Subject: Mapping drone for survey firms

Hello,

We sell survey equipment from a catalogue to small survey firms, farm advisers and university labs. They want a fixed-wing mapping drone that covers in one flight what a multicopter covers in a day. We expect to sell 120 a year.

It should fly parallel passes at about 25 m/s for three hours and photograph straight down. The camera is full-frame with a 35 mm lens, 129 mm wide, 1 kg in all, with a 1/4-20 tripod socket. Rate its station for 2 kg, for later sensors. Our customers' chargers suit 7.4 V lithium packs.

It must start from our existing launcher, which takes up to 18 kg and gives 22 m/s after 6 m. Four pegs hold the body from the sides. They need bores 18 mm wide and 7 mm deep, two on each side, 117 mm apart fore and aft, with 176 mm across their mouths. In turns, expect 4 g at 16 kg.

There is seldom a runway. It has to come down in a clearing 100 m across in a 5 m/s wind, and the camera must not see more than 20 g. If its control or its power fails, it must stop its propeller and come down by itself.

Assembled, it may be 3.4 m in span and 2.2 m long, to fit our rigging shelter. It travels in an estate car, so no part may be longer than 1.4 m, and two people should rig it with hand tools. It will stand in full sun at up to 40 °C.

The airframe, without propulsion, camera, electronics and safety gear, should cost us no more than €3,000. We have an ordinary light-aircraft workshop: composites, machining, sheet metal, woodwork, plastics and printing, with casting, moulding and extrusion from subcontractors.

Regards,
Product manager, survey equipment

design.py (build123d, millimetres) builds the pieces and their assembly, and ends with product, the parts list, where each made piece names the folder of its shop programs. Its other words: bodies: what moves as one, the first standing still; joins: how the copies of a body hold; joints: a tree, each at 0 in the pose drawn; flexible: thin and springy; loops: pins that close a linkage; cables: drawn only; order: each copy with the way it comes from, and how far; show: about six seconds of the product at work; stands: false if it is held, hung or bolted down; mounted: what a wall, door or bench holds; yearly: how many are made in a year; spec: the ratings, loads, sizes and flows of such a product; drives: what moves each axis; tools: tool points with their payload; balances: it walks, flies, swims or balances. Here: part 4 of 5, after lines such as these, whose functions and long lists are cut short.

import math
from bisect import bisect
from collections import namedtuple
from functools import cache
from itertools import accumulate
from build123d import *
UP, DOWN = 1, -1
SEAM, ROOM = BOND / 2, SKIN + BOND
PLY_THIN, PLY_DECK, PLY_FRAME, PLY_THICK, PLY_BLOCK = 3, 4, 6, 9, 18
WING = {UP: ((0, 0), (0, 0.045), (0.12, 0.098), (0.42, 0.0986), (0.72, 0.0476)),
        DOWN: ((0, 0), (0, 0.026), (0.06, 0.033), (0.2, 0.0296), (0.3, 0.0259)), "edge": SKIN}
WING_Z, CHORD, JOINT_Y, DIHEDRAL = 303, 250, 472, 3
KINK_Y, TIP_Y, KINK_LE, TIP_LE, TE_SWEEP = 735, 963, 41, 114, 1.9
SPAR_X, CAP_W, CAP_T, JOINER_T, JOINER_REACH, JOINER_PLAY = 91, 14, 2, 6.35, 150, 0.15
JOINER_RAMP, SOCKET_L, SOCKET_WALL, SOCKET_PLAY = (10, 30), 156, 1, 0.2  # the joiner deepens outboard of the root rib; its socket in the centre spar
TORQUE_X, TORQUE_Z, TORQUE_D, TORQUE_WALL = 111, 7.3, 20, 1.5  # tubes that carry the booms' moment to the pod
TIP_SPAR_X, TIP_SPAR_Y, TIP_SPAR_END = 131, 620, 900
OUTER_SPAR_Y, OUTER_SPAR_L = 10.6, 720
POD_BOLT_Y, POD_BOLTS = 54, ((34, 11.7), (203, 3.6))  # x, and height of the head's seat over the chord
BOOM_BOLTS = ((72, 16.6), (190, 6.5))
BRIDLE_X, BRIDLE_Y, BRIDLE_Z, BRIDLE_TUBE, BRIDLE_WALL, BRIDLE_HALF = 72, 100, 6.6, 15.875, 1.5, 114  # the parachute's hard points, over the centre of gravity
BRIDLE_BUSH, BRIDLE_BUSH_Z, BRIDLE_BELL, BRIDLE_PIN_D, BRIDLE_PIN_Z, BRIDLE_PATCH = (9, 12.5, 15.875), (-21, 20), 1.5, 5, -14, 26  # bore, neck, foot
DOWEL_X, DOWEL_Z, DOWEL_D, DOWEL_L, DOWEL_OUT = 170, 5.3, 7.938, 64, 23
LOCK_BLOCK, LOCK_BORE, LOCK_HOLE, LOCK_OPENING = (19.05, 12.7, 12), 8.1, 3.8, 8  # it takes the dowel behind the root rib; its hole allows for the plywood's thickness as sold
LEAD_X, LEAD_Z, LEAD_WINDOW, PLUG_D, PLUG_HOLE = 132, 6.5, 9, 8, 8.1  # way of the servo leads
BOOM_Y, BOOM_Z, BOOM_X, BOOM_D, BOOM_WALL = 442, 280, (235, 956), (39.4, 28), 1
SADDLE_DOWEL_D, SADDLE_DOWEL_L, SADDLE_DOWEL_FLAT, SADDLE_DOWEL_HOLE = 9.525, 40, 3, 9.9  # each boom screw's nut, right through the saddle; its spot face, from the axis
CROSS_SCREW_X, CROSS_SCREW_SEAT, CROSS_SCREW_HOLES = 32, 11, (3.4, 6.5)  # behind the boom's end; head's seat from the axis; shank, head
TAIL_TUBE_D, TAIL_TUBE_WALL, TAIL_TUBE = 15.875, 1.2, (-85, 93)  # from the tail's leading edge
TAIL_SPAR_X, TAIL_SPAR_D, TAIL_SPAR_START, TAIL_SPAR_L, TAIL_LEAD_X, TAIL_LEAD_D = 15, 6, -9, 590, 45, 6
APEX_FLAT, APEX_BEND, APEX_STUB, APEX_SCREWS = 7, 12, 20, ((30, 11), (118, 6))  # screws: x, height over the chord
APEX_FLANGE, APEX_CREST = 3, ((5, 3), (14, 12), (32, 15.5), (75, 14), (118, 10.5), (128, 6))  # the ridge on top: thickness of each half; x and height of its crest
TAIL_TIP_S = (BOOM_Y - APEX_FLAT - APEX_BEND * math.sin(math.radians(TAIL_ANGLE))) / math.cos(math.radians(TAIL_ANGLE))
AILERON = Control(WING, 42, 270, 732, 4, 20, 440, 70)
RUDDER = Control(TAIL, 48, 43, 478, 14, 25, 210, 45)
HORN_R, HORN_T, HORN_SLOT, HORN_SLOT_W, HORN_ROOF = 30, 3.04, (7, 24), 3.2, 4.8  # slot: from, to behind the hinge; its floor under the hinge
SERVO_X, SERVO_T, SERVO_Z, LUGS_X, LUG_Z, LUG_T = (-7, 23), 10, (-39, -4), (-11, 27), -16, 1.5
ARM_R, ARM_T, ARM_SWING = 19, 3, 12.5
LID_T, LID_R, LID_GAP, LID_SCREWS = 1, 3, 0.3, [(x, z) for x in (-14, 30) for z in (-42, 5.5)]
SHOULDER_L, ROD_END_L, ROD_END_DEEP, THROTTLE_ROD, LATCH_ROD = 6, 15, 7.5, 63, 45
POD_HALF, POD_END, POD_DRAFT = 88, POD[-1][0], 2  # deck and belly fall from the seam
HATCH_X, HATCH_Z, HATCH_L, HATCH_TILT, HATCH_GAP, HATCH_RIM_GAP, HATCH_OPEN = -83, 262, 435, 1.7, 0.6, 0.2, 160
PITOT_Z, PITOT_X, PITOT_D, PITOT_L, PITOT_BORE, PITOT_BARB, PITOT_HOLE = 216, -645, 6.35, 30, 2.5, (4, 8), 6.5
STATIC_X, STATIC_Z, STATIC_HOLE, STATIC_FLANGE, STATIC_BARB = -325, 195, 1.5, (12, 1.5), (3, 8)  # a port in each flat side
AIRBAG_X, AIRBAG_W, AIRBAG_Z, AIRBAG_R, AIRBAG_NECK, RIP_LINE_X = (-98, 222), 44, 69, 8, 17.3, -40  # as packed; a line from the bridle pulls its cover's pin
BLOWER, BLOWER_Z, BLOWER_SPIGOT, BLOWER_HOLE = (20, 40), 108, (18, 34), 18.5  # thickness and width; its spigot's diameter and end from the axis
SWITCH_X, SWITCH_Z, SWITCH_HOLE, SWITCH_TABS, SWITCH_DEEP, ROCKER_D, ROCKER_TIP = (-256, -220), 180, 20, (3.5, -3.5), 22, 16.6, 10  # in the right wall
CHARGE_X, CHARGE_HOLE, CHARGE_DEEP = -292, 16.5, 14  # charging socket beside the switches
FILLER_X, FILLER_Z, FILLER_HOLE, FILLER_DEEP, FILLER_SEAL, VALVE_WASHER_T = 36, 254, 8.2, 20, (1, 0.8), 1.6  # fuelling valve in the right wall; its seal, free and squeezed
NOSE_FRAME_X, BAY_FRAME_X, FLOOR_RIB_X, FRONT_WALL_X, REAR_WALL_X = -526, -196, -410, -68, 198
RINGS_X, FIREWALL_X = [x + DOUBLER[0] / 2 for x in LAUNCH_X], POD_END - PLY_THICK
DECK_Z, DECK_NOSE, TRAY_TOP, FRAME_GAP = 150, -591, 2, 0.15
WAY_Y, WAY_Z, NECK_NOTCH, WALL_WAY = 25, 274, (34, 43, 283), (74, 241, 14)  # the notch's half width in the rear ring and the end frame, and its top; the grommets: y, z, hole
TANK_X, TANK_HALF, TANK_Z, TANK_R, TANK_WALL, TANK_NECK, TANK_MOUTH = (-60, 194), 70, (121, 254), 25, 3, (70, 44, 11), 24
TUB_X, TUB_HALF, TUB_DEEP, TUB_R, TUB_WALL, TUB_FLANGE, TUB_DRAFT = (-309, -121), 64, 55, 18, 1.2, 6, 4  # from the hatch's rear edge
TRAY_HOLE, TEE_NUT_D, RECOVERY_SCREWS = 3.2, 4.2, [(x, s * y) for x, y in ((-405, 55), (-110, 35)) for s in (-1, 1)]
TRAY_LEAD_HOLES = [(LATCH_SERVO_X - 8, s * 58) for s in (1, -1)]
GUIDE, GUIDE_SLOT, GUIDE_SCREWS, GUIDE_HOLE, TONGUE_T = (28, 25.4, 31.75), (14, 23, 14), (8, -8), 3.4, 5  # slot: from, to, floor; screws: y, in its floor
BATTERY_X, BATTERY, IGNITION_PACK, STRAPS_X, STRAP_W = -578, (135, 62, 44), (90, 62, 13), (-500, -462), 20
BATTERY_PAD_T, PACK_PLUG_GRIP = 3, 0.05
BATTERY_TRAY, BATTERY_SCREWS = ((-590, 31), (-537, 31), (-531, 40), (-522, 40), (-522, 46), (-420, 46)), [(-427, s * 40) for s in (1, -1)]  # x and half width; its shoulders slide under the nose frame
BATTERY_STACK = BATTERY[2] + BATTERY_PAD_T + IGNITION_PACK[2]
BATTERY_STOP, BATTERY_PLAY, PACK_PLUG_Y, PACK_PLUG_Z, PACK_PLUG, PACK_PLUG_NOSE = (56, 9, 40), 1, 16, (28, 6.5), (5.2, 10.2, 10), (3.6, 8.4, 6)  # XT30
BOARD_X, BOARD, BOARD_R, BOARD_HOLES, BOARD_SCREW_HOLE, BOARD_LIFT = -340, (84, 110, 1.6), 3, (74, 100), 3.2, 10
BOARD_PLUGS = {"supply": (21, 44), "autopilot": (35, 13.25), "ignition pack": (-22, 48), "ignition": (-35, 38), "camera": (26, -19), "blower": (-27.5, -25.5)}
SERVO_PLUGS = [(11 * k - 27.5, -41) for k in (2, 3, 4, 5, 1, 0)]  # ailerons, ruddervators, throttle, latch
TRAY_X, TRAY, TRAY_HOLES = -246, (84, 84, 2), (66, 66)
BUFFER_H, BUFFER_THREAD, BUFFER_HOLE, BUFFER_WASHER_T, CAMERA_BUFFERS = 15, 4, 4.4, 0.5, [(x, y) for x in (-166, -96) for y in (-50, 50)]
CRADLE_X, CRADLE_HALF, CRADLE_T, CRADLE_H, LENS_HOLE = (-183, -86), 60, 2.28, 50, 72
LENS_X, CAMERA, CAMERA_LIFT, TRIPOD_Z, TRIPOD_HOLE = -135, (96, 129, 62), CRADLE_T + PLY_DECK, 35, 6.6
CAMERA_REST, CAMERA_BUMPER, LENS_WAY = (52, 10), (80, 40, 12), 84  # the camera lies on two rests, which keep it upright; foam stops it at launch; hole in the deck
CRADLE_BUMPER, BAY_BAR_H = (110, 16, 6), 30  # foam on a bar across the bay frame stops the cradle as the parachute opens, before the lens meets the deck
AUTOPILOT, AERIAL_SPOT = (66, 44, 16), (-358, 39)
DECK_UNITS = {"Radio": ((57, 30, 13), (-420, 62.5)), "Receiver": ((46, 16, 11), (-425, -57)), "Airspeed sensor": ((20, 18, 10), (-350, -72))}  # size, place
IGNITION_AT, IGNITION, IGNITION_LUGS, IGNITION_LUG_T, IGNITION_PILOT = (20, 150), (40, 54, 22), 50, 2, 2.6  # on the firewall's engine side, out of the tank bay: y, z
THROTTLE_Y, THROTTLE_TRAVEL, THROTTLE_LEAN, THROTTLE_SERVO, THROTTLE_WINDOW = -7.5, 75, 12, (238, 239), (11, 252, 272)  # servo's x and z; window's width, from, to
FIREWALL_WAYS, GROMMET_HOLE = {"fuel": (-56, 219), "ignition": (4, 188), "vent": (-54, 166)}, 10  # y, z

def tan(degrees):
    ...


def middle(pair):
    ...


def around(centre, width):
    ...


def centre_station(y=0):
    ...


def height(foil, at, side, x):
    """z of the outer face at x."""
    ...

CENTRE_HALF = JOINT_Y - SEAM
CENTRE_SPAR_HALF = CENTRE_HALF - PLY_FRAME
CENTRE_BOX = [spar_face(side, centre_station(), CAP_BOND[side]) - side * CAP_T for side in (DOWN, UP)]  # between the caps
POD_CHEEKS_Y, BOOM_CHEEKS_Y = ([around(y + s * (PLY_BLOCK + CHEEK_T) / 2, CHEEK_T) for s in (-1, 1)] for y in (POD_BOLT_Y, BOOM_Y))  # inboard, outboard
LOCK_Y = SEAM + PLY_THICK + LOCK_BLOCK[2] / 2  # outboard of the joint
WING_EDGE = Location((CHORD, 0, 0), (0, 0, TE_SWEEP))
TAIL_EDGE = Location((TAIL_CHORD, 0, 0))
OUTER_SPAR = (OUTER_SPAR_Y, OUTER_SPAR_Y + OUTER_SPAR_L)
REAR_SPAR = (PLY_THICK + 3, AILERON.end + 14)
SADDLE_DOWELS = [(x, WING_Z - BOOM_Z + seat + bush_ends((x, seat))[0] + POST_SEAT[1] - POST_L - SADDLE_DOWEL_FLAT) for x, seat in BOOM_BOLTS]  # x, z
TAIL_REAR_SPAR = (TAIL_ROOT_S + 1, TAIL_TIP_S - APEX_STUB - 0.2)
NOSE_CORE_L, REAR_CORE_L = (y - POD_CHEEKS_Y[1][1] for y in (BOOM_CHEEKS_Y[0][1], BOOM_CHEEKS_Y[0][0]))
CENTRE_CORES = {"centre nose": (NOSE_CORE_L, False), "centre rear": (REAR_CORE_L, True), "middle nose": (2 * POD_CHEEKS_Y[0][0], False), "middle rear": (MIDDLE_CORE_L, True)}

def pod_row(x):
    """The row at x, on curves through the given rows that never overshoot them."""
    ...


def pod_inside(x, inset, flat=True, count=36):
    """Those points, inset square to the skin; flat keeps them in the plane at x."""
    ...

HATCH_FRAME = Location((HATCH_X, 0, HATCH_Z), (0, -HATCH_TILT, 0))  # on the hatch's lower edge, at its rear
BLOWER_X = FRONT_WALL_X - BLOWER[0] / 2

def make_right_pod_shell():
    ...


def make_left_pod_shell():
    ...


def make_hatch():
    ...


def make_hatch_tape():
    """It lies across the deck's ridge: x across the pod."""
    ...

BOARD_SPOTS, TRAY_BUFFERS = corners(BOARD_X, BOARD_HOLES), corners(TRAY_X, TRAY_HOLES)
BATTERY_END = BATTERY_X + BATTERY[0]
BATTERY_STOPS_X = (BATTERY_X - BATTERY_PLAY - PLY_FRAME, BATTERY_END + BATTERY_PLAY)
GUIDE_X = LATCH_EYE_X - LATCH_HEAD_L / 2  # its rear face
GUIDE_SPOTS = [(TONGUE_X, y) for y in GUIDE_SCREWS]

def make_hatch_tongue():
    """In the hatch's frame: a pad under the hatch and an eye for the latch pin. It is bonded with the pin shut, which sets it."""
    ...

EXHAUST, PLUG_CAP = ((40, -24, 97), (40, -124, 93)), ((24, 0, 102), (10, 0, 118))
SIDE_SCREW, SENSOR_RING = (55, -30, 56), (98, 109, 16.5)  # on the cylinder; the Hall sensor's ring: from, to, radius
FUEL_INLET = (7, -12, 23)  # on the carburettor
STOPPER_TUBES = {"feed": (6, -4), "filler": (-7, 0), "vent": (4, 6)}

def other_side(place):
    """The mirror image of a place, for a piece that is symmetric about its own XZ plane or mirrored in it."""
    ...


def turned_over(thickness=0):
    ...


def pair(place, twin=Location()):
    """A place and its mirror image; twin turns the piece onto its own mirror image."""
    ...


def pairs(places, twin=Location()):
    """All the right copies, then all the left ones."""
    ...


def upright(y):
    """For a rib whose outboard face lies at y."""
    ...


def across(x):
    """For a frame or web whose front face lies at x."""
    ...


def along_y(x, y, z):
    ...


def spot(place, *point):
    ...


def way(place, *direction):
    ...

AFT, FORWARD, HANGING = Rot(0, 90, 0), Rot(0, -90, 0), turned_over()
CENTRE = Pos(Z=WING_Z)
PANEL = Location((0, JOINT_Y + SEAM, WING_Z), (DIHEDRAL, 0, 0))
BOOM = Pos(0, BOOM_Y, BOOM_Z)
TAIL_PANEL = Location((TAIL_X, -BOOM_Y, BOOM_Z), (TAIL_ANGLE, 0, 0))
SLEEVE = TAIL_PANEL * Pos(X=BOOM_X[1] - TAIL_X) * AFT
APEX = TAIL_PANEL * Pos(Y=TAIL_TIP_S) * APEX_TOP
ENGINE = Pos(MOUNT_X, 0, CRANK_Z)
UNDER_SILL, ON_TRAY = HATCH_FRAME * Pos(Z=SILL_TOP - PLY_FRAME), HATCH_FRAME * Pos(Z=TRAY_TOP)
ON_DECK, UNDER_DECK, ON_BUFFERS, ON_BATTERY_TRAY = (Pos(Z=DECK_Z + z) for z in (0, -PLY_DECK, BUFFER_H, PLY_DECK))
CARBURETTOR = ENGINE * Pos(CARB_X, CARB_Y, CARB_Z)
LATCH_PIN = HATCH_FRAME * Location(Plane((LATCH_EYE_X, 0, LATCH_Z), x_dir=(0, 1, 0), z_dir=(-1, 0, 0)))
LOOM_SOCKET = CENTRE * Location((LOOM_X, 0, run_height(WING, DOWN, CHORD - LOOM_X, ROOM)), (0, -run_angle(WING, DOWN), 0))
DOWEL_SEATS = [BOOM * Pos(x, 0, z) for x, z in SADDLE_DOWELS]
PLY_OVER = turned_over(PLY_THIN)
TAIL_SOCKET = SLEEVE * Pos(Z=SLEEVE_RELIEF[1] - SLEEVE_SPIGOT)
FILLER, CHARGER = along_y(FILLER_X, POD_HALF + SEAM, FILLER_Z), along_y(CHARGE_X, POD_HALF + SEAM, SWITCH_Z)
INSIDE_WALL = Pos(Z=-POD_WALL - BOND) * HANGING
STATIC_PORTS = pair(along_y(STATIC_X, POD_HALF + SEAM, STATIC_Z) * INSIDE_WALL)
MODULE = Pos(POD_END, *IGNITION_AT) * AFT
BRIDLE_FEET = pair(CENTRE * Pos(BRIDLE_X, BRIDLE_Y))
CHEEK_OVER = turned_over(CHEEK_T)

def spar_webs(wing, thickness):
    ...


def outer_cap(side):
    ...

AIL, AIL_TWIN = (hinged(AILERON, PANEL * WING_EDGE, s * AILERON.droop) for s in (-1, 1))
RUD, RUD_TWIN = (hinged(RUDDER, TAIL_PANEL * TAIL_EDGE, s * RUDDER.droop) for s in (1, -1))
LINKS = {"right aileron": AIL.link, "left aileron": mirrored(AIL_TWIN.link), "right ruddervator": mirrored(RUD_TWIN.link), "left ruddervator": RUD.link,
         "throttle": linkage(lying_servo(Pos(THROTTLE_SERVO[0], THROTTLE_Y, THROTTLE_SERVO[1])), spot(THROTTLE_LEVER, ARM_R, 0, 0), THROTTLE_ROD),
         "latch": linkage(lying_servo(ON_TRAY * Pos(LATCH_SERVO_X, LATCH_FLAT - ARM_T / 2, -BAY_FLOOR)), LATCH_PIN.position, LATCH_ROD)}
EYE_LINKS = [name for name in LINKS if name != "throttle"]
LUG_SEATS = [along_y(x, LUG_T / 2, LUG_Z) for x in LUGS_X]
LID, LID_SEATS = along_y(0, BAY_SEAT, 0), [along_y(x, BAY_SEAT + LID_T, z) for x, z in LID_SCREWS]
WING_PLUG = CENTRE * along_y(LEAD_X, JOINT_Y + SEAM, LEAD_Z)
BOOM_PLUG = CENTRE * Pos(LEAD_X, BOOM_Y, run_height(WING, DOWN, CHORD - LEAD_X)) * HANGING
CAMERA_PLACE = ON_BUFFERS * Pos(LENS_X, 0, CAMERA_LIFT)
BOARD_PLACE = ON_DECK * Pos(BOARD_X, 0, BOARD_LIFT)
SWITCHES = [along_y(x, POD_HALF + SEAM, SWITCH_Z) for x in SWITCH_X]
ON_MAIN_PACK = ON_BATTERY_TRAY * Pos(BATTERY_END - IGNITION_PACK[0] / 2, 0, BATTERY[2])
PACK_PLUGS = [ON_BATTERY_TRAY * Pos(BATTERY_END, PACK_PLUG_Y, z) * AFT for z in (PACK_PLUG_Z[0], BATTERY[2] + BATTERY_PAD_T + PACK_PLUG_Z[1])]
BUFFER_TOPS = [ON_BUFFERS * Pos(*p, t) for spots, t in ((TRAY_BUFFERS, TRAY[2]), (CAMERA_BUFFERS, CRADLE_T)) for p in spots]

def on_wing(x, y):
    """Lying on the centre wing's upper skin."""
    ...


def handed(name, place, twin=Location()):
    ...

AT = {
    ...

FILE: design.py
    "Ignition module": [MODULE], "Ignition screw": [MODULE * Pos(x, 0, IGNITION_LUG_T) for x in around(0, IGNITION_LUGS)],
    # equipment
    "Battery tray": [ON_DECK], "Battery screw": [ON_BATTERY_TRAY * Pos(*p) for p in BATTERY_SCREWS],
    "Main battery": [ON_BATTERY_TRAY * Pos(X=BATTERY_END - BATTERY[0] / 2)], "Battery pad": [ON_MAIN_PACK], "Ignition battery": [ON_MAIN_PACK * Pos(Z=BATTERY_PAD_T)],
    "Battery strap": [ON_BATTERY_TRAY * Pos(x, 0, (BATTERY_STACK - PLY_DECK) / 2) for x in STRAPS_X],
    "Battery stop": [ON_BATTERY_TRAY * across(x) for x in BATTERY_STOPS_X], "Pack plug": PACK_PLUGS,
    **{name: [ON_DECK * Pos(*place)] for name, (_, place) in DECK_UNITS.items()}, "Aerial": [ON_TRAY * Pos(*AERIAL_SPOT)],
    "Switch": SWITCHES, "Switch rocker": SWITCHES, "Charging socket": [CHARGER], "Socket nut": [CHARGER * INSIDE_WALL],
    "Board standoff": [ON_DECK * Pos(*p) for p in BOARD_SPOTS], "Standoff screw": [UNDER_DECK * Pos(*p) * HANGING for p in BOARD_SPOTS], "Power board": [BOARD_PLACE],
    "Board screw": [ON_DECK * Pos(*p, BOARD_LIFT + BOARD[2]) for p in BOARD_SPOTS],
    "Tray buffer": [ON_DECK * Pos(*p) for p in TRAY_BUFFERS], "Buffer": [ON_DECK * Pos(*p) for p in CAMERA_BUFFERS],
    "Buffer nut": [UNDER_DECK * Pos(*p) * HANGING for p in TRAY_BUFFERS + CAMERA_BUFFERS],
    "Buffer washer": BUFFER_TOPS, "Buffer screw": [p * Pos(Z=BUFFER_WASHER_T) for p in BUFFER_TOPS],
    "Avionics tray": [ON_BUFFERS * Pos(X=TRAY_X)], "Autopilot": [ON_BUFFERS * Pos(TRAY_X, 0, TRAY[2])],
    "Camera cradle": [ON_BUFFERS], "Camera": [CAMERA_PLACE], "Camera screw": [ON_BUFFERS * Pos(CRADLE_X[0], 0, TRIPOD_Z) * FORWARD],
    "Camera rest": pair(ON_BUFFERS * Pos((CAMERA_BUFFERS[0][0] + CAMERA_BUFFERS[-1][0]) / 2, CAMERA_BUFFERS[-1][1], CRADLE_T)),
    "Camera bumper": [across(FRONT_WALL_X - CAMERA_BUMPER[2]) * Pos(Y=CAMERA_PLACE.position.Z + CAMERA[2] / 2)],
    "Cradle bumper": [across(BAY_FRAME_X + PLY_DECK) * Pos(Y=DECK_Z + BAY_BAR_H - CRADLE_BUMPER[1] / 2)],
    "Recovery tray": [ON_TRAY * Pos(Z=-PLY_DECK)], "Parachute tub": [ON_TRAY], "Parachute": [ON_TRAY], "Tray screw": [ON_TRAY * Pos(*p) for p in RECOVERY_SCREWS],
    "Tee nut": [under * Pos(*p) for under, spots in ((UNDER_SILL, RECOVERY_SCREWS), (ON_TRAY * Pos(Z=-PLY_DECK), GUIDE_SPOTS), (UNDER_DECK, BATTERY_SCREWS)) for p in spots],
    "Latch guide": [ON_TRAY * Pos(X=GUIDE_X)], "Guide screw": [ON_TRAY * Pos(*p, GUIDE_SLOT[2]) for p in GUIDE_SPOTS], "Latch pin": [LATCH_PIN],
    # centre wing
    "Centre upper skin": [CENTRE], "Centre lower skin": [CENTRE],
    "Centre spar cap": [CENTRE * Pos(SPAR_X, -CENTRE_SPAR_HALF, z + side * CAP_T / 2) for z, side in zip(CENTRE_BOX, (DOWN, UP))],
    "Centre spar web": spar_webs(CENTRE, PLY_THIN), "Centre rear spar": [CENTRE * Pos(CHORD, -CENTRE_HALF)],
    "Joiner socket": pair(CENTRE * Pos(SPAR_X, CENTRE_HALF - SOCKET_L), Pos(Y=SOCKET_L)), "Torque tube": pair(CENTRE * along_y(TORQUE_X, POD_CHEEKS_Y[0][0], TORQUE_Z)),
    **{f"{kind} cheek": pairs([CENTRE * upright(y) for _, y in spans], CHEEK_OVER) for kind, spans in (("Pod", POD_CHEEKS_Y), ("Boom", BOOM_CHEEKS_Y))},
    "Bridle tube": [CENTRE * Pos(BRIDLE_X, 0, BRIDLE_Z)], "Bridle bush": BRIDLE_FEET, "Bridle patch": pair(on_wing(BRIDLE_X, BRIDLE_Y)),
    "Bridle pin": pair(BRIDLE_FEET[0] * along_y(0, BRIDLE_BUSH[2] / 2, BRIDLE_PIN_Z)),
    **{f"Centre {part} core": pair(CENTRE * Pos(Y=POD_CHEEKS_Y[1][1] + length / 2)) for part, length in (("nose", NOSE_CORE_L), ("rear", REAR_CORE_L))},
    "Middle nose core": [CENTRE], "Middle rear core": [CENTRE],
    **{f"{end} {kind} block": pair(CENTRE * upright(y + PLY_BLOCK / 2), turned_over(PLY_BLOCK)) for end in ("Front", "Rear") for kind, y in (("pod", POD_BOLT_Y), ("boom", BOOM_Y))},
    "End rib": pair(CENTRE * upright(CENTRE_HALF), turned_over(PLY_FRAME)), "Wing dowel": pair(CENTRE * along_y(DOWEL_X, JOINT_Y, DOWEL_Z)),
    "Servo socket": pair(CENTRE * along_y(LEAD_X, CENTRE_HALF, LEAD_Z)) + pair(BOOM_PLUG * Pos(Z=-0.3)) + pair(TAIL_SOCKET),
    "Loom socket": [LOOM_SOCKET], "Loom plug": [LOOM_SOCKET],
    "Servo plug": pair(WING_PLUG) + pair(BOOM_PLUG * Pos(Z=0.2)) + pair(TAIL_SOCKET * Pos(Z=0.2)),
    "Plug disc": pair(WING_PLUG) + pair(BOOM_PLUG * Pos(Z=1)) + pair(TAIL_PANEL * Pos(X=TAIL_TUBE[0]) * AFT),
    **{f"{end} {kind} {piece}": pair(CENTRE * Pos(x, y, seat)) for kind, y, bolts in (("pod", POD_BOLT_Y, POD_BOLTS), ("boom", BOOM_Y, BOOM_BOLTS))
       for end, (x, seat) in zip(("Front", "Rear"), bolts) for piece in ("bush", "screw")},
    # outer wings
    **handed("upper skin", PANEL), **handed("lower skin", PANEL), **handed("winglet", PANEL * Pos(Y=TIP_Y + SEAM)),
    **handed("nose core", PANEL), **handed("rear core", PANEL), **handed("tip core", PANEL),
    "Outer spar cap": pairs([outer_cap(DOWN), outer_cap(UP)], Pos(Y=OUTER_SPAR_L)), "Outer spar web": pairs(spar_webs(PANEL, PLY_DECK), turned_over(PLY_DECK)),
    "Outer rear spar": pair(PANEL * WING_EDGE * Pos(Y=REAR_SPAR[0]), Pos(Y=REAR_SPAR[1] - REAR_SPAR[0])),
    "Root rib": pair(CENTRE * upright(JOINT_Y + SEAM + PLY_THICK), turned_over(PLY_THICK)),
    **{name: pair(PANEL * upright(y + PLY_THIN), PLY_OVER) for name, y in (("Tip spar rib", TIP_SPAR_Y - PLY_THIN), ("Kink rib", OUTER_SPAR[1] + SEAM))},
    "Tip spar": pair(PANEL * across(TIP_SPAR_X - PLY_FRAME / 2), turned_over(PLY_FRAME)),
    "Wing joiner": pair(CENTRE * Pos(Y=JOINT_Y + SEAM) * across(SPAR_X - JOINER_T / 2), turned_over(JOINER_T)),
    "Lock block": pair(CENTRE * along_y(DOWEL_X, JOINT_Y + LOCK_Y, DOWEL_Z)), "Lock screw": pair(CENTRE * Pos(DOWEL_X, JOINT_Y + LOCK_Y, DOWEL_Z - LOCK_BLOCK[1] / 2) * HANGING),
    "Right aileron": [AIL.surface], "Left aileron": [other_side(AIL_TWIN.surface)], "Aileron tape": [AIL.tape, other_side(AIL_TWIN.tape)],
    "Aileron horn": [AIL.horn, other_side(AIL_TWIN.horn * turned_over(HORN_T))],
    "Aileron closing rib": pairs(AIL.closing_ribs, PLY_OVER), **handed("aileron servo frame", AIL.bay, HANGING),
    # booms
    "Boom saddle": pair(BOOM), "Saddle dowel": pairs(DOWEL_SEATS), "Saddle post": pairs([p * Pos(Z=SADDLE_DOWEL_FLAT) for p in DOWEL_SEATS]),
    "Boom": pair(BOOM * Pos(X=BOOM_X[0]) * AFT), "Boom sleeve": pair(SLEEVE, Rot(0, 0, 180)),
    "Socket disc": pair(TAIL_SOCKET * Pos(Z=-PLY_FRAME)),
    "Cross screw": pair(SLEEVE * along_y(0, -CROSS_SCREW_SEAT, CROSS_SCREW_X) * HANGING),
    # tail
    **handed("tail outer skin", TAIL_PANEL), **handed("tail inner skin", TAIL_PANEL), **handed("apex", TAIL_PANEL * Pos(Y=TAIL_TIP_S)),
    "Tail root": pair(TAIL_PANEL, HANGING), "Tail tube": pair(TAIL_PANEL, HANGING), "Tail spar": pair(TAIL_PANEL * along_y(TAIL_SPAR_X, TAIL_SPAR_START, 0)),
    **handed("tail core", TAIL_PANEL),
    "Tail rear spar": pair(TAIL_PANEL * TAIL_EDGE * Pos(Y=TAIL_REAR_SPAR[0]), Pos(Y=TAIL_REAR_SPAR[1] - TAIL_REAR_SPAR[0])),
    "Right ruddervator": [other_side(RUD_TWIN.surface)], "Left ruddervator": [RUD.surface], "Rudder tape": [other_side(RUD_TWIN.tape), RUD.tape],
    "Rudder horn": [other_side(RUD_TWIN.horn * turned_over(HORN_T)), RUD.horn],
    "Rudder closing rib": pairs(RUD.closing_ribs, PLY_OVER), **handed("rudder servo frame", RUD.bay, HANGING),
    "Apex screw": [APEX * along_y(x, -APEX_FLANGE - SEAM, z) * HANGING for x, z in APEX_SCREWS], "Apex nut": [APEX * along_y(x, APEX_FLANGE + SEAM, z) for x, z in APEX_SCREWS],
    # servos and links, in the order of LINKS
    "Horn plate": [AIL.horn_plate, other_side(AIL_TWIN.horn_plate), other_side(RUD_TWIN.horn_plate), RUD.horn_plate],
    "Servo case": [link.servo for link in LINKS.values()], "Servo arm": [link.arm for link in LINKS.values()],
    "Servo cradle": [LINKS[name].servo for name in ("throttle", "latch")], "Servo lid": [p for bay in (AIL.bay, RUD.bay) for p in pair(bay * LID, turned_over(LID_T))],
    "Servo screw": [p for bay in (AIL.bay, RUD.bay) for p in pairs([bay * seat for seat in LUG_SEATS])] + [LINKS[name].servo * seat for name in ("throttle", "latch") for seat in LUG_SEATS],
    "Lid screw": [p for bay in (AIL.bay, RUD.bay) for p in pairs([bay * seat for seat in LID_SEATS])],
    "Jam nut": [p * Pos(X=ROD_END_L) * AFT * Rot(0, 0, 30) for link in LINKS.values() for p in link.ends],
    "Rod end": [p for name in EYE_LINKS for p in LINKS[name].ends], "Shoulder screw": [p for name in EYE_LINKS for p in LINKS[name].screws],
    "Ball link": LINKS["throttle"].ends, "Link ball": LINKS["throttle"].ends, "Link screw": [p * Pos(Z=SHOULDER_L) for p in LINKS["throttle"].screws],
    **{piece: [link.rod for name, link in LINKS.items() if name.endswith(uses)]
       for piece, uses in (("Aileron rod", "aileron"), ("Short rod", ("ruddervator", "latch")), ("Throttle rod", "throttle"))},
}


def copies(piece, name):
    return [place * piece for place in AT[name]]


# ---------------------------------------------------------------- words for the product

RIGHT, LEFT = SIDES = 0, 1
HAND = ("Right", "Left")
X, Y, Z = Vector(1, 0, 0), Vector(0, 1, 0), Vector(0, 0, 1)
WHITE, RED, BLACK, BARE = "#f2f4f5 paint", "#e01414 paint", "#2c3036 paint", "aluminium"
RED_LEAD, BLACK_LEAD, GREY_LEAD, SERVO_LEAD, HOSE = "red rubber", "black rubber", "grey rubber", "#7a3b10 rubber", "#b8b018 rubber"
ENGINE_NAME = "petrol aero motor, single cylinder four-stroke, 38 cm3, 2.6 kW, with carburettor and exhaust"
SWITCH_NAME = "round rocker switch, hole 20, on-off, 10 A 250 V"
LINK_NAME = "nylon ball link M3 with brass ball, bore 3, 6 wide"
SERVO_NAME = "sealed brushless wing servo 30 x 10 x 35, digital, steel gears, 8.4 V, 1 N m"  # no sparks beside the tank


def listed(v):
    return [round(a, 4) for a in v]


def sided(side, v):
    """A right-hand vector, for either side."""
    return Vector(v.X, -v.Y if side == LEFT else v.Y, v.Z)


def every(*names):
    return [f"{name}-{k + 1}" for name in names for k in range(len(AT[name]))]


def some(name, *numbers):
    return [f"{name}-{k}" for k in numbers]


def of(side, *names):
    """The copies on one side; a name in small letters is a handed piece."""
    return [copy for name in names for copy in ([f"{HAND[side]} {name}-1"] if name.islower() else every(name)[side * len(AT[name]) // 2:][:len(AT[name]) // 2])]


def place_of(copy):
    name, number = copy.rsplit("-", 1)
    return AT[name][int(number) - 1]


def made(material, finish, *names, **more):
    return {name: {"folder": name.lower().replace(" ", "_"), "material": material, "finish": finish, **more} for name in names}


def bought(name, material, finish, grams, *threads):
    return {"bought": name, "material": material, "finish": finish, "grams": grams} | ({"threads": list(threads)} if threads else {})


def thread(male, d, start, end, pitch=None):
    return {"male": male, "d": d, "pitch": pitch or {3: 0.5, 4: 0.7, 5: 0.8, 6: 1, 8: 1.25}[d], "from": list(start), "to": list(end)}


def joined(how, firsts, seconds):
    return [[a, b, how] for a in firsts for b in seconds]


def glued(firsts, seconds):
    return joined("glue", firsts, seconds)


def one_each(how, firsts, seconds):
    return [[a, b, how] for a, b in zip(firsts, seconds)]


def put(copies, direction=None, travel=40, **more):
    return {"put": copies} | ({"from": listed(direction), "travel": travel} if direction else {}) | more


def lengthwise(copies, travel=40):
    """Screws, nuts and plugs come along their own axis."""
    return put(copies, way(place_of(copies[0]), 0, 0, 1), travel)


def built(name, steps, direction=None, travel=40, **more):
    return [{"group": name, "steps": steps}, put([f"@{name}"], direction, travel, **more)]


def both_ends(name, k):
    return some(name, 2 * k + 1, 2 * k + 2)


Drive = namedtuple("Drive", "case arm screws rod nuts ends pivots balls")
RODS = every("Aileron rod") + some("Short rod", 1, 2) + every("Throttle rod") + some("Short rod", 3)
PIVOTS = {name: (both_ends("Rod end", k), both_ends("Shoulder screw", k), []) for k, name in enumerate(EYE_LINKS)} | {"throttle": [every(name) for name in ("Ball link", "Link screw", "Link ball")]}
DRIVES = {name: Drive(f"Servo case-{k + 1}", f"Servo arm-{k + 1}", both_ends("Servo screw", k), RODS[k], both_ends("Jam nut", k), *PIVOTS[name]) for k, name in enumerate(LINKS)}
SURFACES = {f"{HAND[side].lower()} {kind}": (c, side, word) for kind, c, word in (("aileron", AILERON, "Aileron"), ("ruddervator", RUDDER, "Rudder")) for side in SIDES}
WORKED = {**{name: of(side, name.split()[1], f"{word} horn") + some("Horn plate", k + 1) for k, (name, (c, side, word)) in enumerate(SURFACES.items())},
          "throttle": every("Engine throttle lever"), "latch": every("Latch pin")}
RINGS = every("Front ring", "Ring frame")
ROCKERS = dict(zip(("main switch", "ignition switch"), zip(every("Switch rocker"), every("Switch"))))


def swing(c, side):
    drawn = c.droop if side == LEFT else -c.droop
    return [-c.travel - drawn, c.travel - drawn]


def hinge(name, on, place, axis, **more):
    return {"name": name, "type": "hinge", "on": on, "moves": name, "at": listed(place.position), "axis": listed(way(place, *axis)), **more}


def servo_steps(name):
    drive, servo = DRIVES[name], LINKS[name].servo
    return [put([drive.case, drive.arm], way(servo, *way(servo.inverse() * place_of(drive.screws[0]), 0, 0, 1))), lengthwise(drive.screws)]


def rod_steps(name):
    drive = DRIVES[name]
    ends = [put(unit, way(place_of(end), *-X), 12) for k, (jam, end) in enumerate(zip(drive.nuts, drive.ends)) for unit in ([jam], [end, *drive.balls[k:k + 1]])]
    way_in = (way(LINKS[name].ends[0], *X), 50) if name == "throttle" else (way(LINKS[name].servo, *Z), 12)  # that one passes the firewall
    return [*built(f"{name} pushrod", [put([drive.rod]), *ends], *way_in), *(lengthwise([pivot], 12) for pivot in drive.pivots)]


def surface_steps(name):
    (_, side, word), k = SURFACES[name], list(LINKS).index(name)
    surface, horn, horn_plate = WORKED[name]
    lid_screws = some("Lid screw", *range(4 * k + 1, 4 * k + 5))
    return [*servo_steps(name), put(some("Servo lid", k + 1), way(place_of(lid_screws[0]), *Z)), lengthwise(lid_screws),
            *built(name, [put([surface]), *singly([horn_plate, horn], way(place_of(surface), *-Z), 15)], X, 30),
            put(of(side, f"{word} tape"), way(place_of(surface), *Z)), *rod_steps(name)]


def singly(copies, direction, travel=40):
    return [put([copy], direction, travel) for copy in copies]


def skeleton_steps():
    """Tabs, slots and laps set every frame before the shells close round them."""
    deck = [put(every("Deck")), put(every("Buffer", "Tray buffer", "Board standoff"), Z), put(every("Buffer nut", "Standoff screw") + some("Tee nut", 7, 8), -Z)]
    sill = [put(every("Sill")), put(some("Tee nut", 1, 2, 3, 4), way(HATCH_FRAME, *-Z))]
    bay = [put(every("Bay frame")), put(every("Cradle bumper"), X)]
    wall = [put(every("Front wall")), put(every("Wall grommet") + some("Tank pad", 1), X), put(every("Camera bumper"), -X), put(every("Deck ridge"), Z)]
    rings = [step for k, (frame, liner) in enumerate(zip(RINGS, every("Tank liner"))) for step in built(f"ring {k + 1}", [put([frame]), put([liner], X, 10)], Z)]
    rails = [step for side in SIDES for step in built(f"{HAND[side]} rail", [put(of(side, "Wing rail")), put(of(side, "Barrel nut"), Y, 20)], path=[[15, 0, 0], [0, 0, 40]])]
    rear = [put(every("Rear keel")), *rings, *rails, *built("end frame", [put(every("End frame")), put(every("Firewall nut"), -X)], X)]
    return [put(every("Front keel")), put(every("Front floor rib", "Rear floor rib"), Z), *built("deck", deck, Z), put(every("Nose frame"), Z), *built("bay frame", bay, Z),
            *built("sill", sill, path=[listed(way(HATCH_FRAME, 8, 0, 0)), [0, 0, 60]]), *built("front wall", wall, X), *built("tank bay", rear, X)]


def shell_steps(side):
    """The launch sockets are bonded into the shell's own holes first."""
    out, points = sided(side, Y), zip(of(side, "Launch doubler"), of(side, "Launch socket"))
    sockets = [step for k, (doubler, socket) in enumerate(points) for step in built(f"{HAND[side]} launch point {k + 1}", [put([socket]), lengthwise([doubler], 12)], -out)]
    fittings = [*(put(list(unit), Y) for unit in ROCKERS.values()), *singly(every("Valve seal", "Fuelling valve", "Charging socket"), Y),
                *singly(every("Valve washer", "Valve nut", "Socket nut"), -Y)]
    return built(f"{HAND[side]} shell", [put(of(side, "pod shell")), *sockets, put(of(side, "Static port"), -out), *fittings * (side == RIGHT)], out, 120)


def engine_steps():
    *throttle_link, lever_pivot = rod_steps("throttle")
    engine = every(*(name for name in AT if name.startswith("Engine ") and name not in ("Engine standoff", "Engine screw")))
    return [put(every("Firewall")), put(some("Isolator", 1, 2, 3, 4) + every("Grommet", "Ignition module"), X), put(every("Ignition screw"), X),
            put(every("Throttle shelf", "Tank strut"), -X), put(some("Servo cradle", 1), -Y, 70), *servo_steps("throttle"), *throttle_link,
            put(some("Isolator", 5, 6, 7, 8), -X), put(every("Engine standoff"), X), put(engine, X, 60), put(every("Engine screw"), X, 85),
            put(every("Isolator washer"), -X), put(every("Isolator nut"), -X), lever_pivot, put(every("Rear wall"), -X), put(some("Tank pad", 2), -X)]


def pod_steps():
    tank = [put(every("Fuel tank")), put(every("Fuel pickup"), Z, 150), put(every("Tank stopper"), Z)]
    skid = built("skid", [put(every("Front skid")), put(every("Wear strip"), -Z)], -Z)
    return [*skeleton_steps(), *shell_steps(RIGHT), *singly(every("Window pane", "Pitot block", "Nose ridge"), -Y, 100), *shell_steps(LEFT), put(every("Pitot tube"), -X), *skid,
            put(every("Side seal"), Z), put(every("Front seal", "Rear seal"), Z), *built("tank", tank, X, 340), *built("engine", engine_steps(), X, 90),
            put(every("Firewall washer"), X), put(every("Upper firewall screw", "Lower firewall screw"), X, 50)]

def equipment_steps():
    """Four screws free the recovery tray with the packed parachute, two more the tray with both packs."""
    fastened = lambda *numbers: [lengthwise(some(name, *numbers)) for name in ("Buffer washer", "Buffer screw")]
    up = way(HATCH_FRAME, *Z)
    packs = [put(every("Battery tray")), put(every("Battery stop"), Z), put(every("Main battery"), Z), put(every("Battery pad"), Z), put(every("Ignition battery"), Z),
             put(every("Battery strap"), in_place="tied"), put(every("Pack plug"), X, 15)]
    recovery = [put(every("Recovery tray")), put(some("Tee nut", 5, 6), -up), put(every("Latch guide", "Aerial") + some("Servo cradle", 2), up), lengthwise(every("Guide screw")),
                put(every("Hatch tongue"), up), put(every("Latch pin"), way(HATCH_FRAME, *X), 30), *servo_steps("latch"), *rod_steps("latch"),
                put(every("Parachute tub"), up, 80), put(every("Parachute"), up, 80)]
    return [*(put(every(name), path=[[0, 0, 25], [0, -y, 0], [0, 0, 160]]) for name, (_, (_, y)) in DECK_UNITS.items()),
            put(every("Blower"), path=[[0, 0, 15], [LENS_X - BLOWER_X, 0, 0], [0, 0, 220]]), put(every("Airbag"), -Z),
            put(every("Power board"), Z, 180), lengthwise(every("Board screw")), put(every("Avionics tray"), Z, 180), *fastened(1, 2, 3, 4),
            put(every("Autopilot"), Z, 170), *built("cradle", [put(every("Camera cradle")), put(every("Camera rest"), Z)], Z, 170), *fastened(5, 6, 7, 8),
            put(every("Camera"), Z, 220), put(every("Camera screw"), path=[[-45, 0, 0], [0, 0, 150]]),
            *built("packs", packs, path=[[30, 0, 0], [0, 0, 40], [53, 0, 0], [0, 0, 130]]), put(every("Battery screw"), Z, 150),
            *built("recovery", recovery, up, 100), lengthwise(every("Tray screw")), put(every("Hatch"), up, 90), put(every("Hatch tape"), Z)]


def rib_steps(side):
    """Threaded on the bridle tube and the torque tube, from the middle outward."""
    out, pod, boom = sided(side, Y), of(side, "Pod cheek"), of(side, "Boom cheek")
    return [put(pod[:1], out, 80), put(of(side, "Front pod block", "Rear pod block"), out, 80), put(pod[1:], out, 80), put(of(side, "Front pod bush", "Rear pod bush"), Z),
            put(of(side, "Torque tube"), out, 30), *singly([boom[0], *of(side, "Rear boom block"), boom[1]], out, 30), put(of(side, "Rear boom bush"), Z)]


def centre_wing_steps():
    ends = [step for side in SIDES for step in (put(of(side, "End rib"), sided(side, Y), 10), put(some("Servo socket", side + 1), sided(side, Y)))]
    return [put(every("Centre lower skin")), put(some("Centre spar cap", 1) + every("Centre rear spar", "Loom socket"), Z), put(every("Centre spar web"), Z),
            put(every("Joiner socket"), Z), *built("ribs", [put(every("Bridle tube")), *rib_steps(RIGHT), *rib_steps(LEFT)], Z), put(some("Centre spar cap", 2), Z),
            put(every("Front boom block"), Z), put(every("Front boom bush"), Z), put(every(*(f"{name.capitalize()} core" for name in CENTRE_CORES)), Z), *ends,
            put(every("Centre upper skin"), Z), put(some("Servo socket", 3, 4) + every("Loom plug", "Bridle bush"), -Z, 45)]


def plug_steps(k, direction):
    return singly(some("Plug disc", k) + some("Servo plug", k), direction, 15)


def panel_steps(side):
    up, out, (lower_cap, upper_cap) = sided(side, way(PANEL, *Z)), sided(side, Y), of(side, "Outer spar cap")
    return [put(of(side, "lower skin")), put([lower_cap] + of(side, "Outer rear spar", "aileron servo frame"), up), put(of(side, "Outer spar web"), up),
            put(of(side, "Tip spar rib", "Kink rib", "Aileron closing rib"), up), put(of(side, "Wing joiner", "Tip spar"), up), put([upper_cap], up),
            *built(f"{HAND[side]} root rib", [put(of(side, "Root rib")), put(of(side, "Lock block"), out), *plug_steps(side + 1, -out)], -out, 170),
            put(of(side, "nose core", "rear core", "tip core"), up), put(of(side, "winglet"), up),
            put(of(side, "upper skin"), up), *surface_steps(f"{HAND[side].lower()} aileron"), put(of(side, "Wing dowel"), -out), put(of(side, "Lock screw"), -Z)]


def boom_steps(side):
    return [put(of(side, "Boom saddle")), put(of(side, "Saddle dowel"), Y, 50), put(of(side, "Saddle post"), Z), *plug_steps(side + 3, Z), put(of(side, "Boom"), X, 80)]


def sleeve_steps(side):
    sleeve = [put(of(side, "Boom sleeve")), *singly(of(side, "Socket disc") + some("Servo socket", side + 5), -X)]
    return [*built(f"{HAND[side]} sleeve", sleeve, -X, 60), lengthwise(of(side, "Cross screw"))]


def tail_steps(side):
    out, along = (sided(1 - side, way(TAIL_PANEL, *axis)) for axis in (Z, Y))
    spar = [put(of(side, "Tail spar")), put(of(side, "tail core"), out)]
    return [put(of(side, "tail inner skin")), put(of(side, "rudder servo frame", "Tail rear spar"), out), *built(f"{HAND[side]} tail spar", spar, out),
            put(of(side, "Rudder closing rib"), out), put(of(side, "tail outer skin"), out), put(of(side, "apex"), along),
            *built(f"{HAND[side]} tail root", [put(of(side, "Tail root")), put(of(side, "Tail tube"), -X, 140), *plug_steps(side + 5, -X)], -along),
            *surface_steps(f"{HAND[side].lower()} ruddervator")]


def rigging_steps():
    """The first rigging, on the trestles: saddle posts, boom sleeves and wing dowels cure in their seats with their screws in. In the field they stay there."""
    tail = [*tail_steps(LEFT), *built("right tail panel", tail_steps(RIGHT), Y), put(every("Apex screw"), -Y), put(every("Apex nut"), Y), *sleeve_steps(RIGHT), *sleeve_steps(LEFT)]
    return [*built("centre wing", centre_wing_steps(), Z, 60), put(every("Front pod screw", "Rear pod screw"), Z, 50),
            *(lengthwise(of(side, "Bridle pin")) for side in SIDES), put(every("Bridle patch"), Z),
            *(step for side in SIDES for step in built(f"{HAND[side]} boom", boom_steps(side), -Z)), put(every("Front boom screw", "Rear boom screw"), Z, 55),
            *built("tail", tail, X, 70), *(step for side in SIDES for step in built(f"{HAND[side]} wing", panel_steps(side), sided(side, Y), 160)),
            *singly(every("Propeller", "Propeller washer", "Propeller nut"), X)]  # clocked so that compression stops it level, clear of the bridle and the ground


def pod_joins():
    shells, decked = every("Right pod shell", "Left pod shell"), every("Nose frame", "Bay frame", "Front floor rib", "Rear floor rib", "Front wall")
    backing = every("Front keel", "Rear keel", "Nose ridge", "Deck ridge")
    return [*glued(shells[:1], shells[1:]), *glued(shells, decked + backing + RINGS + every("End frame", "Deck", "Sill", "Pitot block", "Window pane", "Front skid", "Airbag")),
            *glued(every("Pitot tube"), every("Pitot block")), *one_each("glue", every("Wear strip", "Static port"), every("Front skid") + shells),
            *glued(every("Deck"), decked + every("Front keel", *DECK_UNITS)), *glued(every("Sill"), every("Nose frame", "Bay frame", "Front wall")),
            *glued(every("Front keel"), every("Front floor rib", "Rear floor rib")), *glued(every("Rear keel"), RINGS + every("Front wall", "End frame")),
            *glued(every("Bay frame"), every("Cradle bumper")),
            *glued(every("Front wall"), every("Deck ridge", "Camera bumper", "Blower")), *glued(every("Wing rail"), RINGS + every("End frame", "Rear seal")), *glued(every("Side seal"), every("Front seal")),
            *one_each("glue", every("Launch doubler", "Side seal"), every("Launch socket", "Wing rail")),
            *(join for side in SIDES for join in glued([shells[side]], of(side, "Launch doubler")) + one_each("glue", RINGS, of(side, "Launch doubler"))),
            *glued(every("Throttle shelf", "Tank strut"), every("Rear wall", "Firewall")), *one_each("glue", every("Servo cradle"), every("Throttle shelf", "Recovery tray")),
            *one_each("glue", every("Tank pad", "Tank liner"), every("Front wall", "Rear wall") + RINGS), *one_each("press", every("Tank stopper", "Airbag"), every("Fuel tank", "Blower")),
            *joined("tie", every("Battery strap"), every("Main battery", "Ignition battery")), *glued(every("Battery stop", "Battery strap"), every("Battery tray")),
            *glued(every("Battery pad"), every("Ignition battery")), *one_each("press", every("Pack plug"), every("Main battery", "Ignition battery")),
            *joined("snap", every("Switch"), shells[:1]), *joined("snap", every("Grommet"), every("Firewall")), *joined("snap", every("Wall grommet"), every("Front wall")),
            *one_each("press", every("Tee nut", "Firewall nut"), 4 * every("Sill") + 2 * every("Recovery tray") + 2 * every("Deck") + 2 * every("End frame")),
            *glued(every("Autopilot"), every("Avionics tray")), *glued(every("Camera rest"), every("Camera cradle")), *glued(every("Recovery tray"), every("Parachute tub", "Aerial")),
            *(join for side in SIDES for join in glued(of(side, "Barrel nut"), of(side, "Wing rail"))),
            *glued(every("Hatch"), every("Hatch tongue")), *glued(every("Hatch tape"), shells + every("Hatch")), *joined("rests", every("Parachute"), every("Parachute tub"))]


def wing_joins():
    skins, caps, webs = every("Centre lower skin", "Centre upper skin"), every("Centre spar cap"), every("Centre spar web")
    blocks = every(*(f"{end} {kind} block" for end in ("Front", "Rear") for kind in ("pod", "boom")))
    cores = every(*(f"{name.capitalize()} core" for name in CENTRE_CORES))
    joins = [*glued(skins[:1], skins[1:] + every("Loom socket")), *one_each("glue", skins, caps), *glued(caps, webs), *glued(skins, blocks + cores + every("Centre rear spar", "End rib")),
             *glued(webs[:1], blocks[2:4]), *glued(webs[1:], blocks[4:]), *glued(webs, every("End rib", "Pod cheek")), *one_each("glue", every("Wing dowel"), every("End rib")),
             *one_each("glue", every("Wing dowel"), every("Rear boom block")), *one_each("glue", every("Servo socket"), every("End rib", "Rear boom block", "Socket disc")),
             *one_each("glue", every("Plug disc") * 2, every("Root rib", "Boom saddle", "Tail tube", "Servo plug")), *joined("press", every("Loom plug"), every("Loom socket")),
             *glued(every("Joiner socket"), caps + webs), *one_each("glue", every("Joiner socket"), every("End rib")), *one_each("glue", every("Torque tube") * 2, blocks[4:]),
             *one_each("glue", every("Front pod bush", "Front boom bush", "Rear pod bush", "Rear boom bush"), blocks),
             *glued(every("Bridle tube"), every("Pod cheek", "Front pod block", "Bridle bush")), *one_each("snap", every("Bridle pin"), every("Bridle bush")),
             *glued(every("Bridle patch"), skins[1:])]
    for side in SIDES:
        skins, caps, webs = of(side, "lower skin", "upper skin"), of(side, "Outer spar cap"), of(side, "Outer spar web")
        joins += [*glued(of(side, "Pod cheek"), of(side, "Front pod block", "Rear pod block")), *glued(of(side, "Boom cheek"), of(side, "Rear boom block")),
                  *glued(skins[:1], skins[1:] + of(side, "aileron servo frame")), *one_each("glue", skins, caps), *glued(caps + of(side, "Wing joiner"), webs),
                  *glued(skins, of(side, "Root rib", "nose core", "rear core", "tip core", "Tip spar rib", "Kink rib", "Tip spar", "Aileron closing rib", "Outer rear spar", "winglet")),
                  *glued(webs, of(side, "Kink rib")), *glued(webs[1:], of(side, "Tip spar rib")),
                  *glued(of(side, "Tip spar"), of(side, "Tip spar rib", "Kink rib")),
                  *glued(of(side, "Root rib"), of(side, "Wing joiner", "Lock block")), *glued(of(side, "Aileron tape"), skins[1:] + of(side, "aileron"))]
    return joins


def horn_joins():
    return [join for surface, horn, horn_plate in map(WORKED.get, SURFACES) for join in glued([horn, horn_plate], [surface]) + glued([horn], [horn_plate])]


def tail_joins():
    joins = []
    for side in SIDES:
        skins = of(side, "tail inner skin", "tail outer skin")
        joins += [*glued(of(side, "Boom"), of(side, "Boom saddle", "Boom sleeve")), *glued(skins[:1], skins[1:] + of(side, "rudder servo frame")),
                  *glued(skins, of(side, "tail core", "Tail rear spar", "Rudder closing rib", "Tail root", "apex")), *glued(of(side, "Tail spar"), of(side, "tail core", "Tail tube", "apex")),
                  *glued(of(side, "Tail tube"), of(side, "Tail root")), *glued(of(side, "Rudder tape"), skins[1:] + of(side, "ruddervator")),
                  *glued(of(side, "Socket disc"), of(side, "Boom sleeve")), *glued(of(side, "Saddle dowel", "Saddle post"), of(side, "Boom saddle"))]
    return joins


# Each servo's and the ignition module's own plug meets its lead in the bay (in the tank bay these plugs are sealed), and each hose end is lock-wired on its tube

def cable(d, finish, *corners):
    """Straight from corner to corner, with round bends."""
    points = [Vector(corner) for corner in corners]
    ways = [(b - a).normalized() for a, b in zip(points, points[1:])]
    needs = [0, *(3.6 * d * tan(u.get_angle(v) / 2) + 0.5 for u, v in zip(ways, ways[1:])), 0]
    shares = [min(1, 0.98 * (b - a).length / (m + n)) for a, b, m, n in zip(points, points[1:], needs, needs[1:])]
    through = [(points[0], ways[0])]
    for k in range(1, len(ways)):
        back = needs[k] * min(shares[k - 1:k + 1])
        through += [(points[k] - ways[k - 1] * back, ways[k - 1]), (points[k] + ways[k] * back, ways[k])]
    return {"d": d, "finish": finish, "through": [["airframe", listed(p), listed(u)] for p, u in [*through, (points[-1], ways[-1])]]}


def off_board(plug, rise, dx=0, dy=0):
    return [spot(BOARD_PLACE, plug[0] + dx, plug[1] + dy, BOARD[2] + z) for z in (0, rise)]


def into_servo(name, lead_in):
    return [spot(LINKS[name].servo, middle(SERVO_X), 0, SERVO_Z[0] - z) for z in (lead_in, 0)]


def past_camera(hand, dy=0, dz=0, slack=False):
    """Along the wall, through the front wall's grommet and over the tank; slack lets the wing lift off its plug."""
    y, z, _ = WALL_WAY
    corners = [(BAY_FRAME_X - 30, y, 216), (BAY_FRAME_X + 20, y, 218), (FRONT_WALL_X - 30, y, z), (FRONT_WALL_X + 16, y, z), (-40, 62, 266),
               *[(-50, 12, WAY_Z), (-25, 12, WAY_Z)] * slack, (-4, WAY_Y, WAY_Z), (RINGS_X[0] + 20, WAY_Y, WAY_Z)]
    return [(x, hand * (y + dy), z + dz) for x, y, z in corners]


def through_firewall(name, *xs):
    return [(x, *FIREWALL_WAYS[name]) for x in xs]


def power_cables():
    (main_in, main_out), (ignition_in, ignition_out) = ([[spot(s, 0, y, -SWITCH_DEEP - z) for z in (0, 13)] for y in SWITCH_TABS] for s in SWITCHES)
    (main_plus, main_minus), (ignition_plus, ignition_minus) = ([[spot(p, 0, y, PACK_PLUG[2] + z) for z in (0, 18)] for y in (2.5, -2.5)] for p in PACK_PLUGS)
    supply, pack = BOARD_PLUGS["supply"], BOARD_PLUGS["ignition pack"]
    charge = lambda x, y, lead_in: [spot(CHARGER, x, y, -CHARGE_DEEP - z) for z in (0, lead_in)]
    return [cable(3, RED_LEAD, *main_plus, (-385, 61, 174), (-306, 61, 168), (-282, 53, 170), *main_in[::-1]),
            cable(3, RED_LEAD, *main_out, (-286, 46, 192), *off_board(supply, 26, 2.5)[::-1]),
            cable(3, BLACK_LEAD, *main_minus, (-385, 54, 186), *off_board(supply, 24, -2.5)[::-1]),
            cable(2, RED_LEAD, *ignition_plus, (-385, 66, 184), (-310, 68, 166), (-244, 60, 164), (-236, 52, 172), *ignition_in[::-1]),
            cable(2, RED_LEAD, *ignition_out, (-240, 46, 198), (-330, 52, 196), *off_board(pack, 30, 1.25)[::-1]),
            cable(2, BLACK_LEAD, *ignition_minus, (-390, 48, 192), *off_board(pack, 28, -1.25)[::-1]),
            cable(2, RED_LEAD, *charge(3, 2, 16), spot(SWITCHES[0], -3, SWITCH_TABS[0], -SWITCH_DEEP - 8), spot(SWITCHES[0], -1.5, SWITCH_TABS[0], -SWITCH_DEEP)),
            cable(2, RED_LEAD, *charge(3, -2, 12), (-270, 60, 192), (-240, 58, 190), spot(SWITCHES[1], -3, SWITCH_TABS[0], -SWITCH_DEEP - 8), spot(SWITCHES[1], -1.5, SWITCH_TABS[0], -SWITCH_DEEP)),
            cable(2, BLACK_LEAD, *charge(-3, 2, 14), *off_board(supply, 18, -2.5, 2.5)[::-1]),
            cable(2, BLACK_LEAD, *charge(-3, -2, 10), (-340, 60, 184), *off_board(pack, 20, -1.25, 2)[::-1]),
            cable(2, RED_LEAD, *off_board(BOARD_PLUGS["camera"], 30), (-210, -50, 192), (-205, -50, 214), spot(CAMERA_PLACE, CRADLE_X[0] + CRADLE_T - LENS_X, -50, 52)),
            cable(2, RED_LEAD, *off_board(BOARD_PLUGS["blower"], 26), (-300, -36, 190), (-266, -52, 176), (-262, -52, 130), (-215, -38, 118), (-180, -38, 118), (LENS_X, -46, 114),
                  *(spot(place_of("Blower-1"), 0, -BLOWER[1] / 2 - y, 0) for y in (18, 0))),
            cable(3, RED_LEAD, *off_board(BOARD_PLUGS["ignition"], 18), (-372, 72, 180), (-345, 72, 210), *past_camera(1), (REAR_WALL_X + 26, WAY_Y, WAY_Z),
                  (REAR_WALL_X + 26, WAY_Y, 205), *through_firewall("ignition", REAR_WALL_X + 30, POD_END + 14), spot(MODULE, -IGNITION[0] / 2, FIREWALL_WAYS["ignition"][0] - IGNITION_AT[0], 14))]


def servo_leads():
    leads, plug = [], spot(LOOM_SOCKET, 0, 0, -22)
    for k, (dy, dz) in enumerate(((-2.2, -2.2), (0, -2.2), (2.2, -2.2), (-1.1, 0), (1.1, 0))):
        start = [*off_board(SERVO_PLUGS[k], 18 + dz), (-280, -60 - dy, 184 + dz), *past_camera(-1, dy, dz + 1, slack=k < 4)]
        throttle = [(REAR_WALL_X + 22, -WAY_Y - dy, WAY_Z), (226, -36, 252), (226, -66, 252), (230, -68, THROTTLE_SERVO[1]), *into_servo("throttle", 10)]
        leads.append(cable(2, SERVO_LEAD, *start, *(throttle if k == 4 else [(85, -27 - dy, WAY_Z + dz), plug + Vector(dy - 5, -7, dz + 2)])))
    hole = TRAY_LEAD_HOLES[LEFT]
    leads.append(cable(2, SERVO_LEAD, *off_board(SERVO_PLUGS[5], 22), (-470, -58, 180), spot(ON_TRAY, *hole, -50), *into_servo("latch", -hole[1] + SERVO_Z[0] + ARM_T / 2)))
    tail = lambda x, s, z: spot(TAIL_PANEL, x, s, z)
    for side in SIDES:
        wing = lambda *corners: cable(2, SERVO_LEAD, *(sided(side, Vector(corner)) for corner in corners))
        out = lambda dx, y, dz=0: spot(CENTRE, LEAD_X + dx, y, LEAD_Z + dz)
        leads += [wing(spot(LOOM_SOCKET, -1.5, 2, 5), spot(LOOM_SOCKET, -1.5, 2, 16), out(-18, 28, 2.2), out(-1.5, 35, 2.2), out(-1.5, BOOM_Y + 10, 2.2),
                       out(0, CENTRE_HALF - 11), out(0, CENTRE_HALF - 6)),
                  wing(spot(LOOM_SOCKET, 1.5, 2, 5), spot(LOOM_SOCKET, 1.5, 2, 14), out(-15, 26), out(1.5, 33), out(1.5, BOOM_Y - 40), out(0, BOOM_Y, 1), spot(BOOM_PLUG, 0, 0, -6.3)),
                  wing(out(0, JOINT_Y + SEAM + 8), out(0, JOINT_Y + 30), *into_servo("right aileron", 20)),
                  wing(spot(BOOM_PLUG, 0, 0, 8.2), spot(BOOM, LEAD_X, 0, 0), *(spot(BOOM, x, 4, -6) for x in around(SADDLE_DOWELS[1][0], 30)), sided(LEFT, spot(TAIL_SOCKET, 0, 0, -6))),
                  wing(*(sided(LEFT, p) for p in (spot(TAIL_SOCKET, 0, 0, 8.2), spot(TAIL_SOCKET, 0, 0, 15), tail(TAIL_TUBE[0] + 27, 0, 4.8), tail(TAIL_SPAR_X + 8, 0, 4.8),
                                                  tail(TAIL_LEAD_X - 12, -1, 0), tail(TAIL_LEAD_X, -1, 0), tail(TAIL_LEAD_X, 80, 0),
                                                  *into_servo("left ruddervator", 30))))]
    return leads


def signal_cables():
    front = lambda y: [spot(place_of("Autopilot-1"), -AUTOPILOT[0] / 2 - x, y, 12) for x in (14, 0)]
    top = lambda name, rise, x=0, y=0: [spot(place_of(f"{name}-1"), x, y, DECK_UNITS[name][0][2] + z) for z in (0, rise)]
    right, left = ([spot(port, 0, 0, STATIC_FLANGE[1] + STATIC_BARB[1] + z) for z in (0, 14)] for port in STATIC_PORTS)
    hole = Vector(TRAY_LEAD_HOLES[RIGHT]) - Vector(1, 2)
    return [cable(3.5, GREY_LEAD, *off_board(BOARD_PLUGS["autopilot"], 17.4), front(BOARD_PLUGS["autopilot"][1])[1]),
            cable(2.5, GREY_LEAD, *top("Radio", 36), (-325, 50, 199), (-305, 6, 192), *front(6)),
            cable(2, GREY_LEAD, *top("Receiver", 32), (-325, -50, 193), (-305, -6, 191), *front(-6)),
            cable(2, GREY_LEAD, *top("Airspeed sensor", 30, 0, 5), (-305, -14, 188), *front(-14)),
            cable(2.5, GREY_LEAD, *(spot(ON_TRAY, hole.X, hole.Y, z) for z in (0, -40)), (-470, 58, 190), (-395, 54, 196), (-325, 40, 197), (-305, 19, 194), *front(19)),
            cable(2, GREY_LEAD, *(spot(place_of("Autopilot-1"), AUTOPILOT[0] / 2 + x, -10, 12) for x in (0, 12)), (-200, -40, 222), spot(CAMERA_PLACE, CRADLE_X[0] + CRADLE_T - LENS_X, -40, 52)),
            cable(5, "clear", (PITOT_X + PITOT_L, 0, PITOT_Z), (-602, 0, PITOT_Z), (-580, -38, 195), (NOSE_FRAME_X - 14, -50, 185), (NOSE_FRAME_X + 20, -50, 185), (-450, -70, 190),
                  *top("Airspeed sensor", 32, -6, -3)[::-1]),
            cable(4, "clear", *left, (-344, -64, 200), *top("Airspeed sensor", 20, 6, -4)[::-1]),
            cable(4, "clear", *right, (-293, 62, DECK_Z + 4), (-293, -68, DECK_Z + 4), spot(place_of("Airspeed sensor-1"), DECK_UNITS["Airspeed sensor"][0][0] / 2, 0, 5))]


def engine_lines():
    tube = lambda name, z: spot(place_of("Tank stopper-1"), *STOPPER_TUBES[name], z)
    inlet = lambda out: spot(CARBURETTOR * Pos(Y=-out), *FUEL_INLET)
    (_, fuel_z), (vent_y, vent_z) = FIREWALL_WAYS["fuel"], FIREWALL_WAYS["vent"]
    return [cable(5, HOSE, tube("feed", -16), tube("feed", -50), spot(place_of("Fuel pickup-1"), 0, 0, 60), spot(place_of("Fuel pickup-1"), 0, 0, 24)),
            cable(5, HOSE, tube("feed", 9), tube("feed", 28), (110, 14, 277), (224, 14, 277), (224, 14, fuel_z), *through_firewall("fuel", 224, 292),
                  (302, -50, 256), (302, -48, 288), inlet(36), inlet(0)),
            cable(5, HOSE, tube("vent", 9), tube("vent", 27), (100, 20, 280), (122, 19, 270), (213, 19, 270), (213, 19, vent_z), *through_firewall("vent", 213, POD_END + 22),
                  (POD_END + 22, vent_y, pod_row(POD_END)[1])),  # it ends below the pod, clear of the engine
            cable(5, HOSE, tube("filler", 9), tube("filler", 26), (FILLER_X, 19, 291), (FILLER_X, 19, 259), (FILLER_X, 52, 259), *(spot(place_of("Fuelling valve-1"), 0, 0, -FILLER_DEEP - z) for z in (4, 0))),
            cable(5, HOSE, tube("filler", -16), tube("filler", -60), (TANK_NECK[0] - 25, 0, TANK_Z[0] + TANK_WALL + 4)),  # so that the tank drains by the valve
            cable(8, BLACK_LEAD, *(spot(MODULE, -8, IGNITION[1] / 2 + y, 12) for y in (0, 24)), (287, 60, 230), (293, 50, 290), (302, 32, 324), (307, 8, 340), spot(ENGINE, *PLUG_CAP[1])),
            cable(2, BLACK_LEAD, *(spot(MODULE, -12, -8, IGNITION[2] + z) for z in (0, 14)), (385, 12, 194), spot(ENGINE, middle(SENSOR_RING), 4, -16))]


def bridle():
    """Two legs of flat aramid webbing, 2 m long, leave by the hatch's rear corners and are taped along the pod and the wing, outboard of the open hatch."""
    level, lane, bore = 10, POD_HALF - 4, BRIDLE_BUSH[0] / 2
    seam = [spot(HATCH_FRAME, HATCH_GAP / 2, y, level) for y in (lane, POD_HALF + 2.2)]
    over_wing = [(x, BRIDLE_Y, WING_Z + height(WING, centre_station(), UP, x) + 0.4) for x in (0.5, 2, 5, 10, 18, 28, 40, 54, BRIDLE_X - bore + 2)]
    corners = [spot(ON_TRAY, TUB_X[1] - 5, 40, 14), spot(HATCH_FRAME, TUB_X[1] + 20, lane - 2, level), *seam, spot(HATCH_FRAME, 6, POD_HALF + 0.4, level), (-24, POD_HALF + 0.4, 276),
               (-2, BRIDLE_Y, WING_Z), *over_wing, spot(BRIDLE_FEET[0], -BRIDLE_PIN_D / 2 - 0.3, 0, BRIDLE_PIN_Z)]
    return [cable(0.5, "#f2f4f5 fabric", *(sided(side, Vector(p)) for p in corners)) for side in SIDES]


def rip_line():
    """Taped down the right side, from the bridle's leg to the pin that shuts the airbag's cover."""
    down = [p for p in pod_inside(RIP_LINE_X, -0.5) if p.Z < HATCH_Z + 10 and p.Y > AIRBAG_W / 2 + 6]
    return [cable(0.5, "#f2f4f5 fabric", *down, (RIP_LINE_X, AIRBAG_W / 2, down[-1].Z - 1))]


if __name__ == "__main__":
    assembly = Compound(children=[
        *copies(make_right_pod_shell(), "Right pod shell"),  # Right pod shell
        *copies(make_left_pod_shell(), "Left pod shell"),  # Left pod shell
        *copies(make_hatch(), "Hatch"),  # Hatch
        *copies(make_hatch_tongue(), "Hatch tongue"),  # Hatch tongue
        *copies(make_hatch_tape(), "Hatch tape"),  # Hatch tape
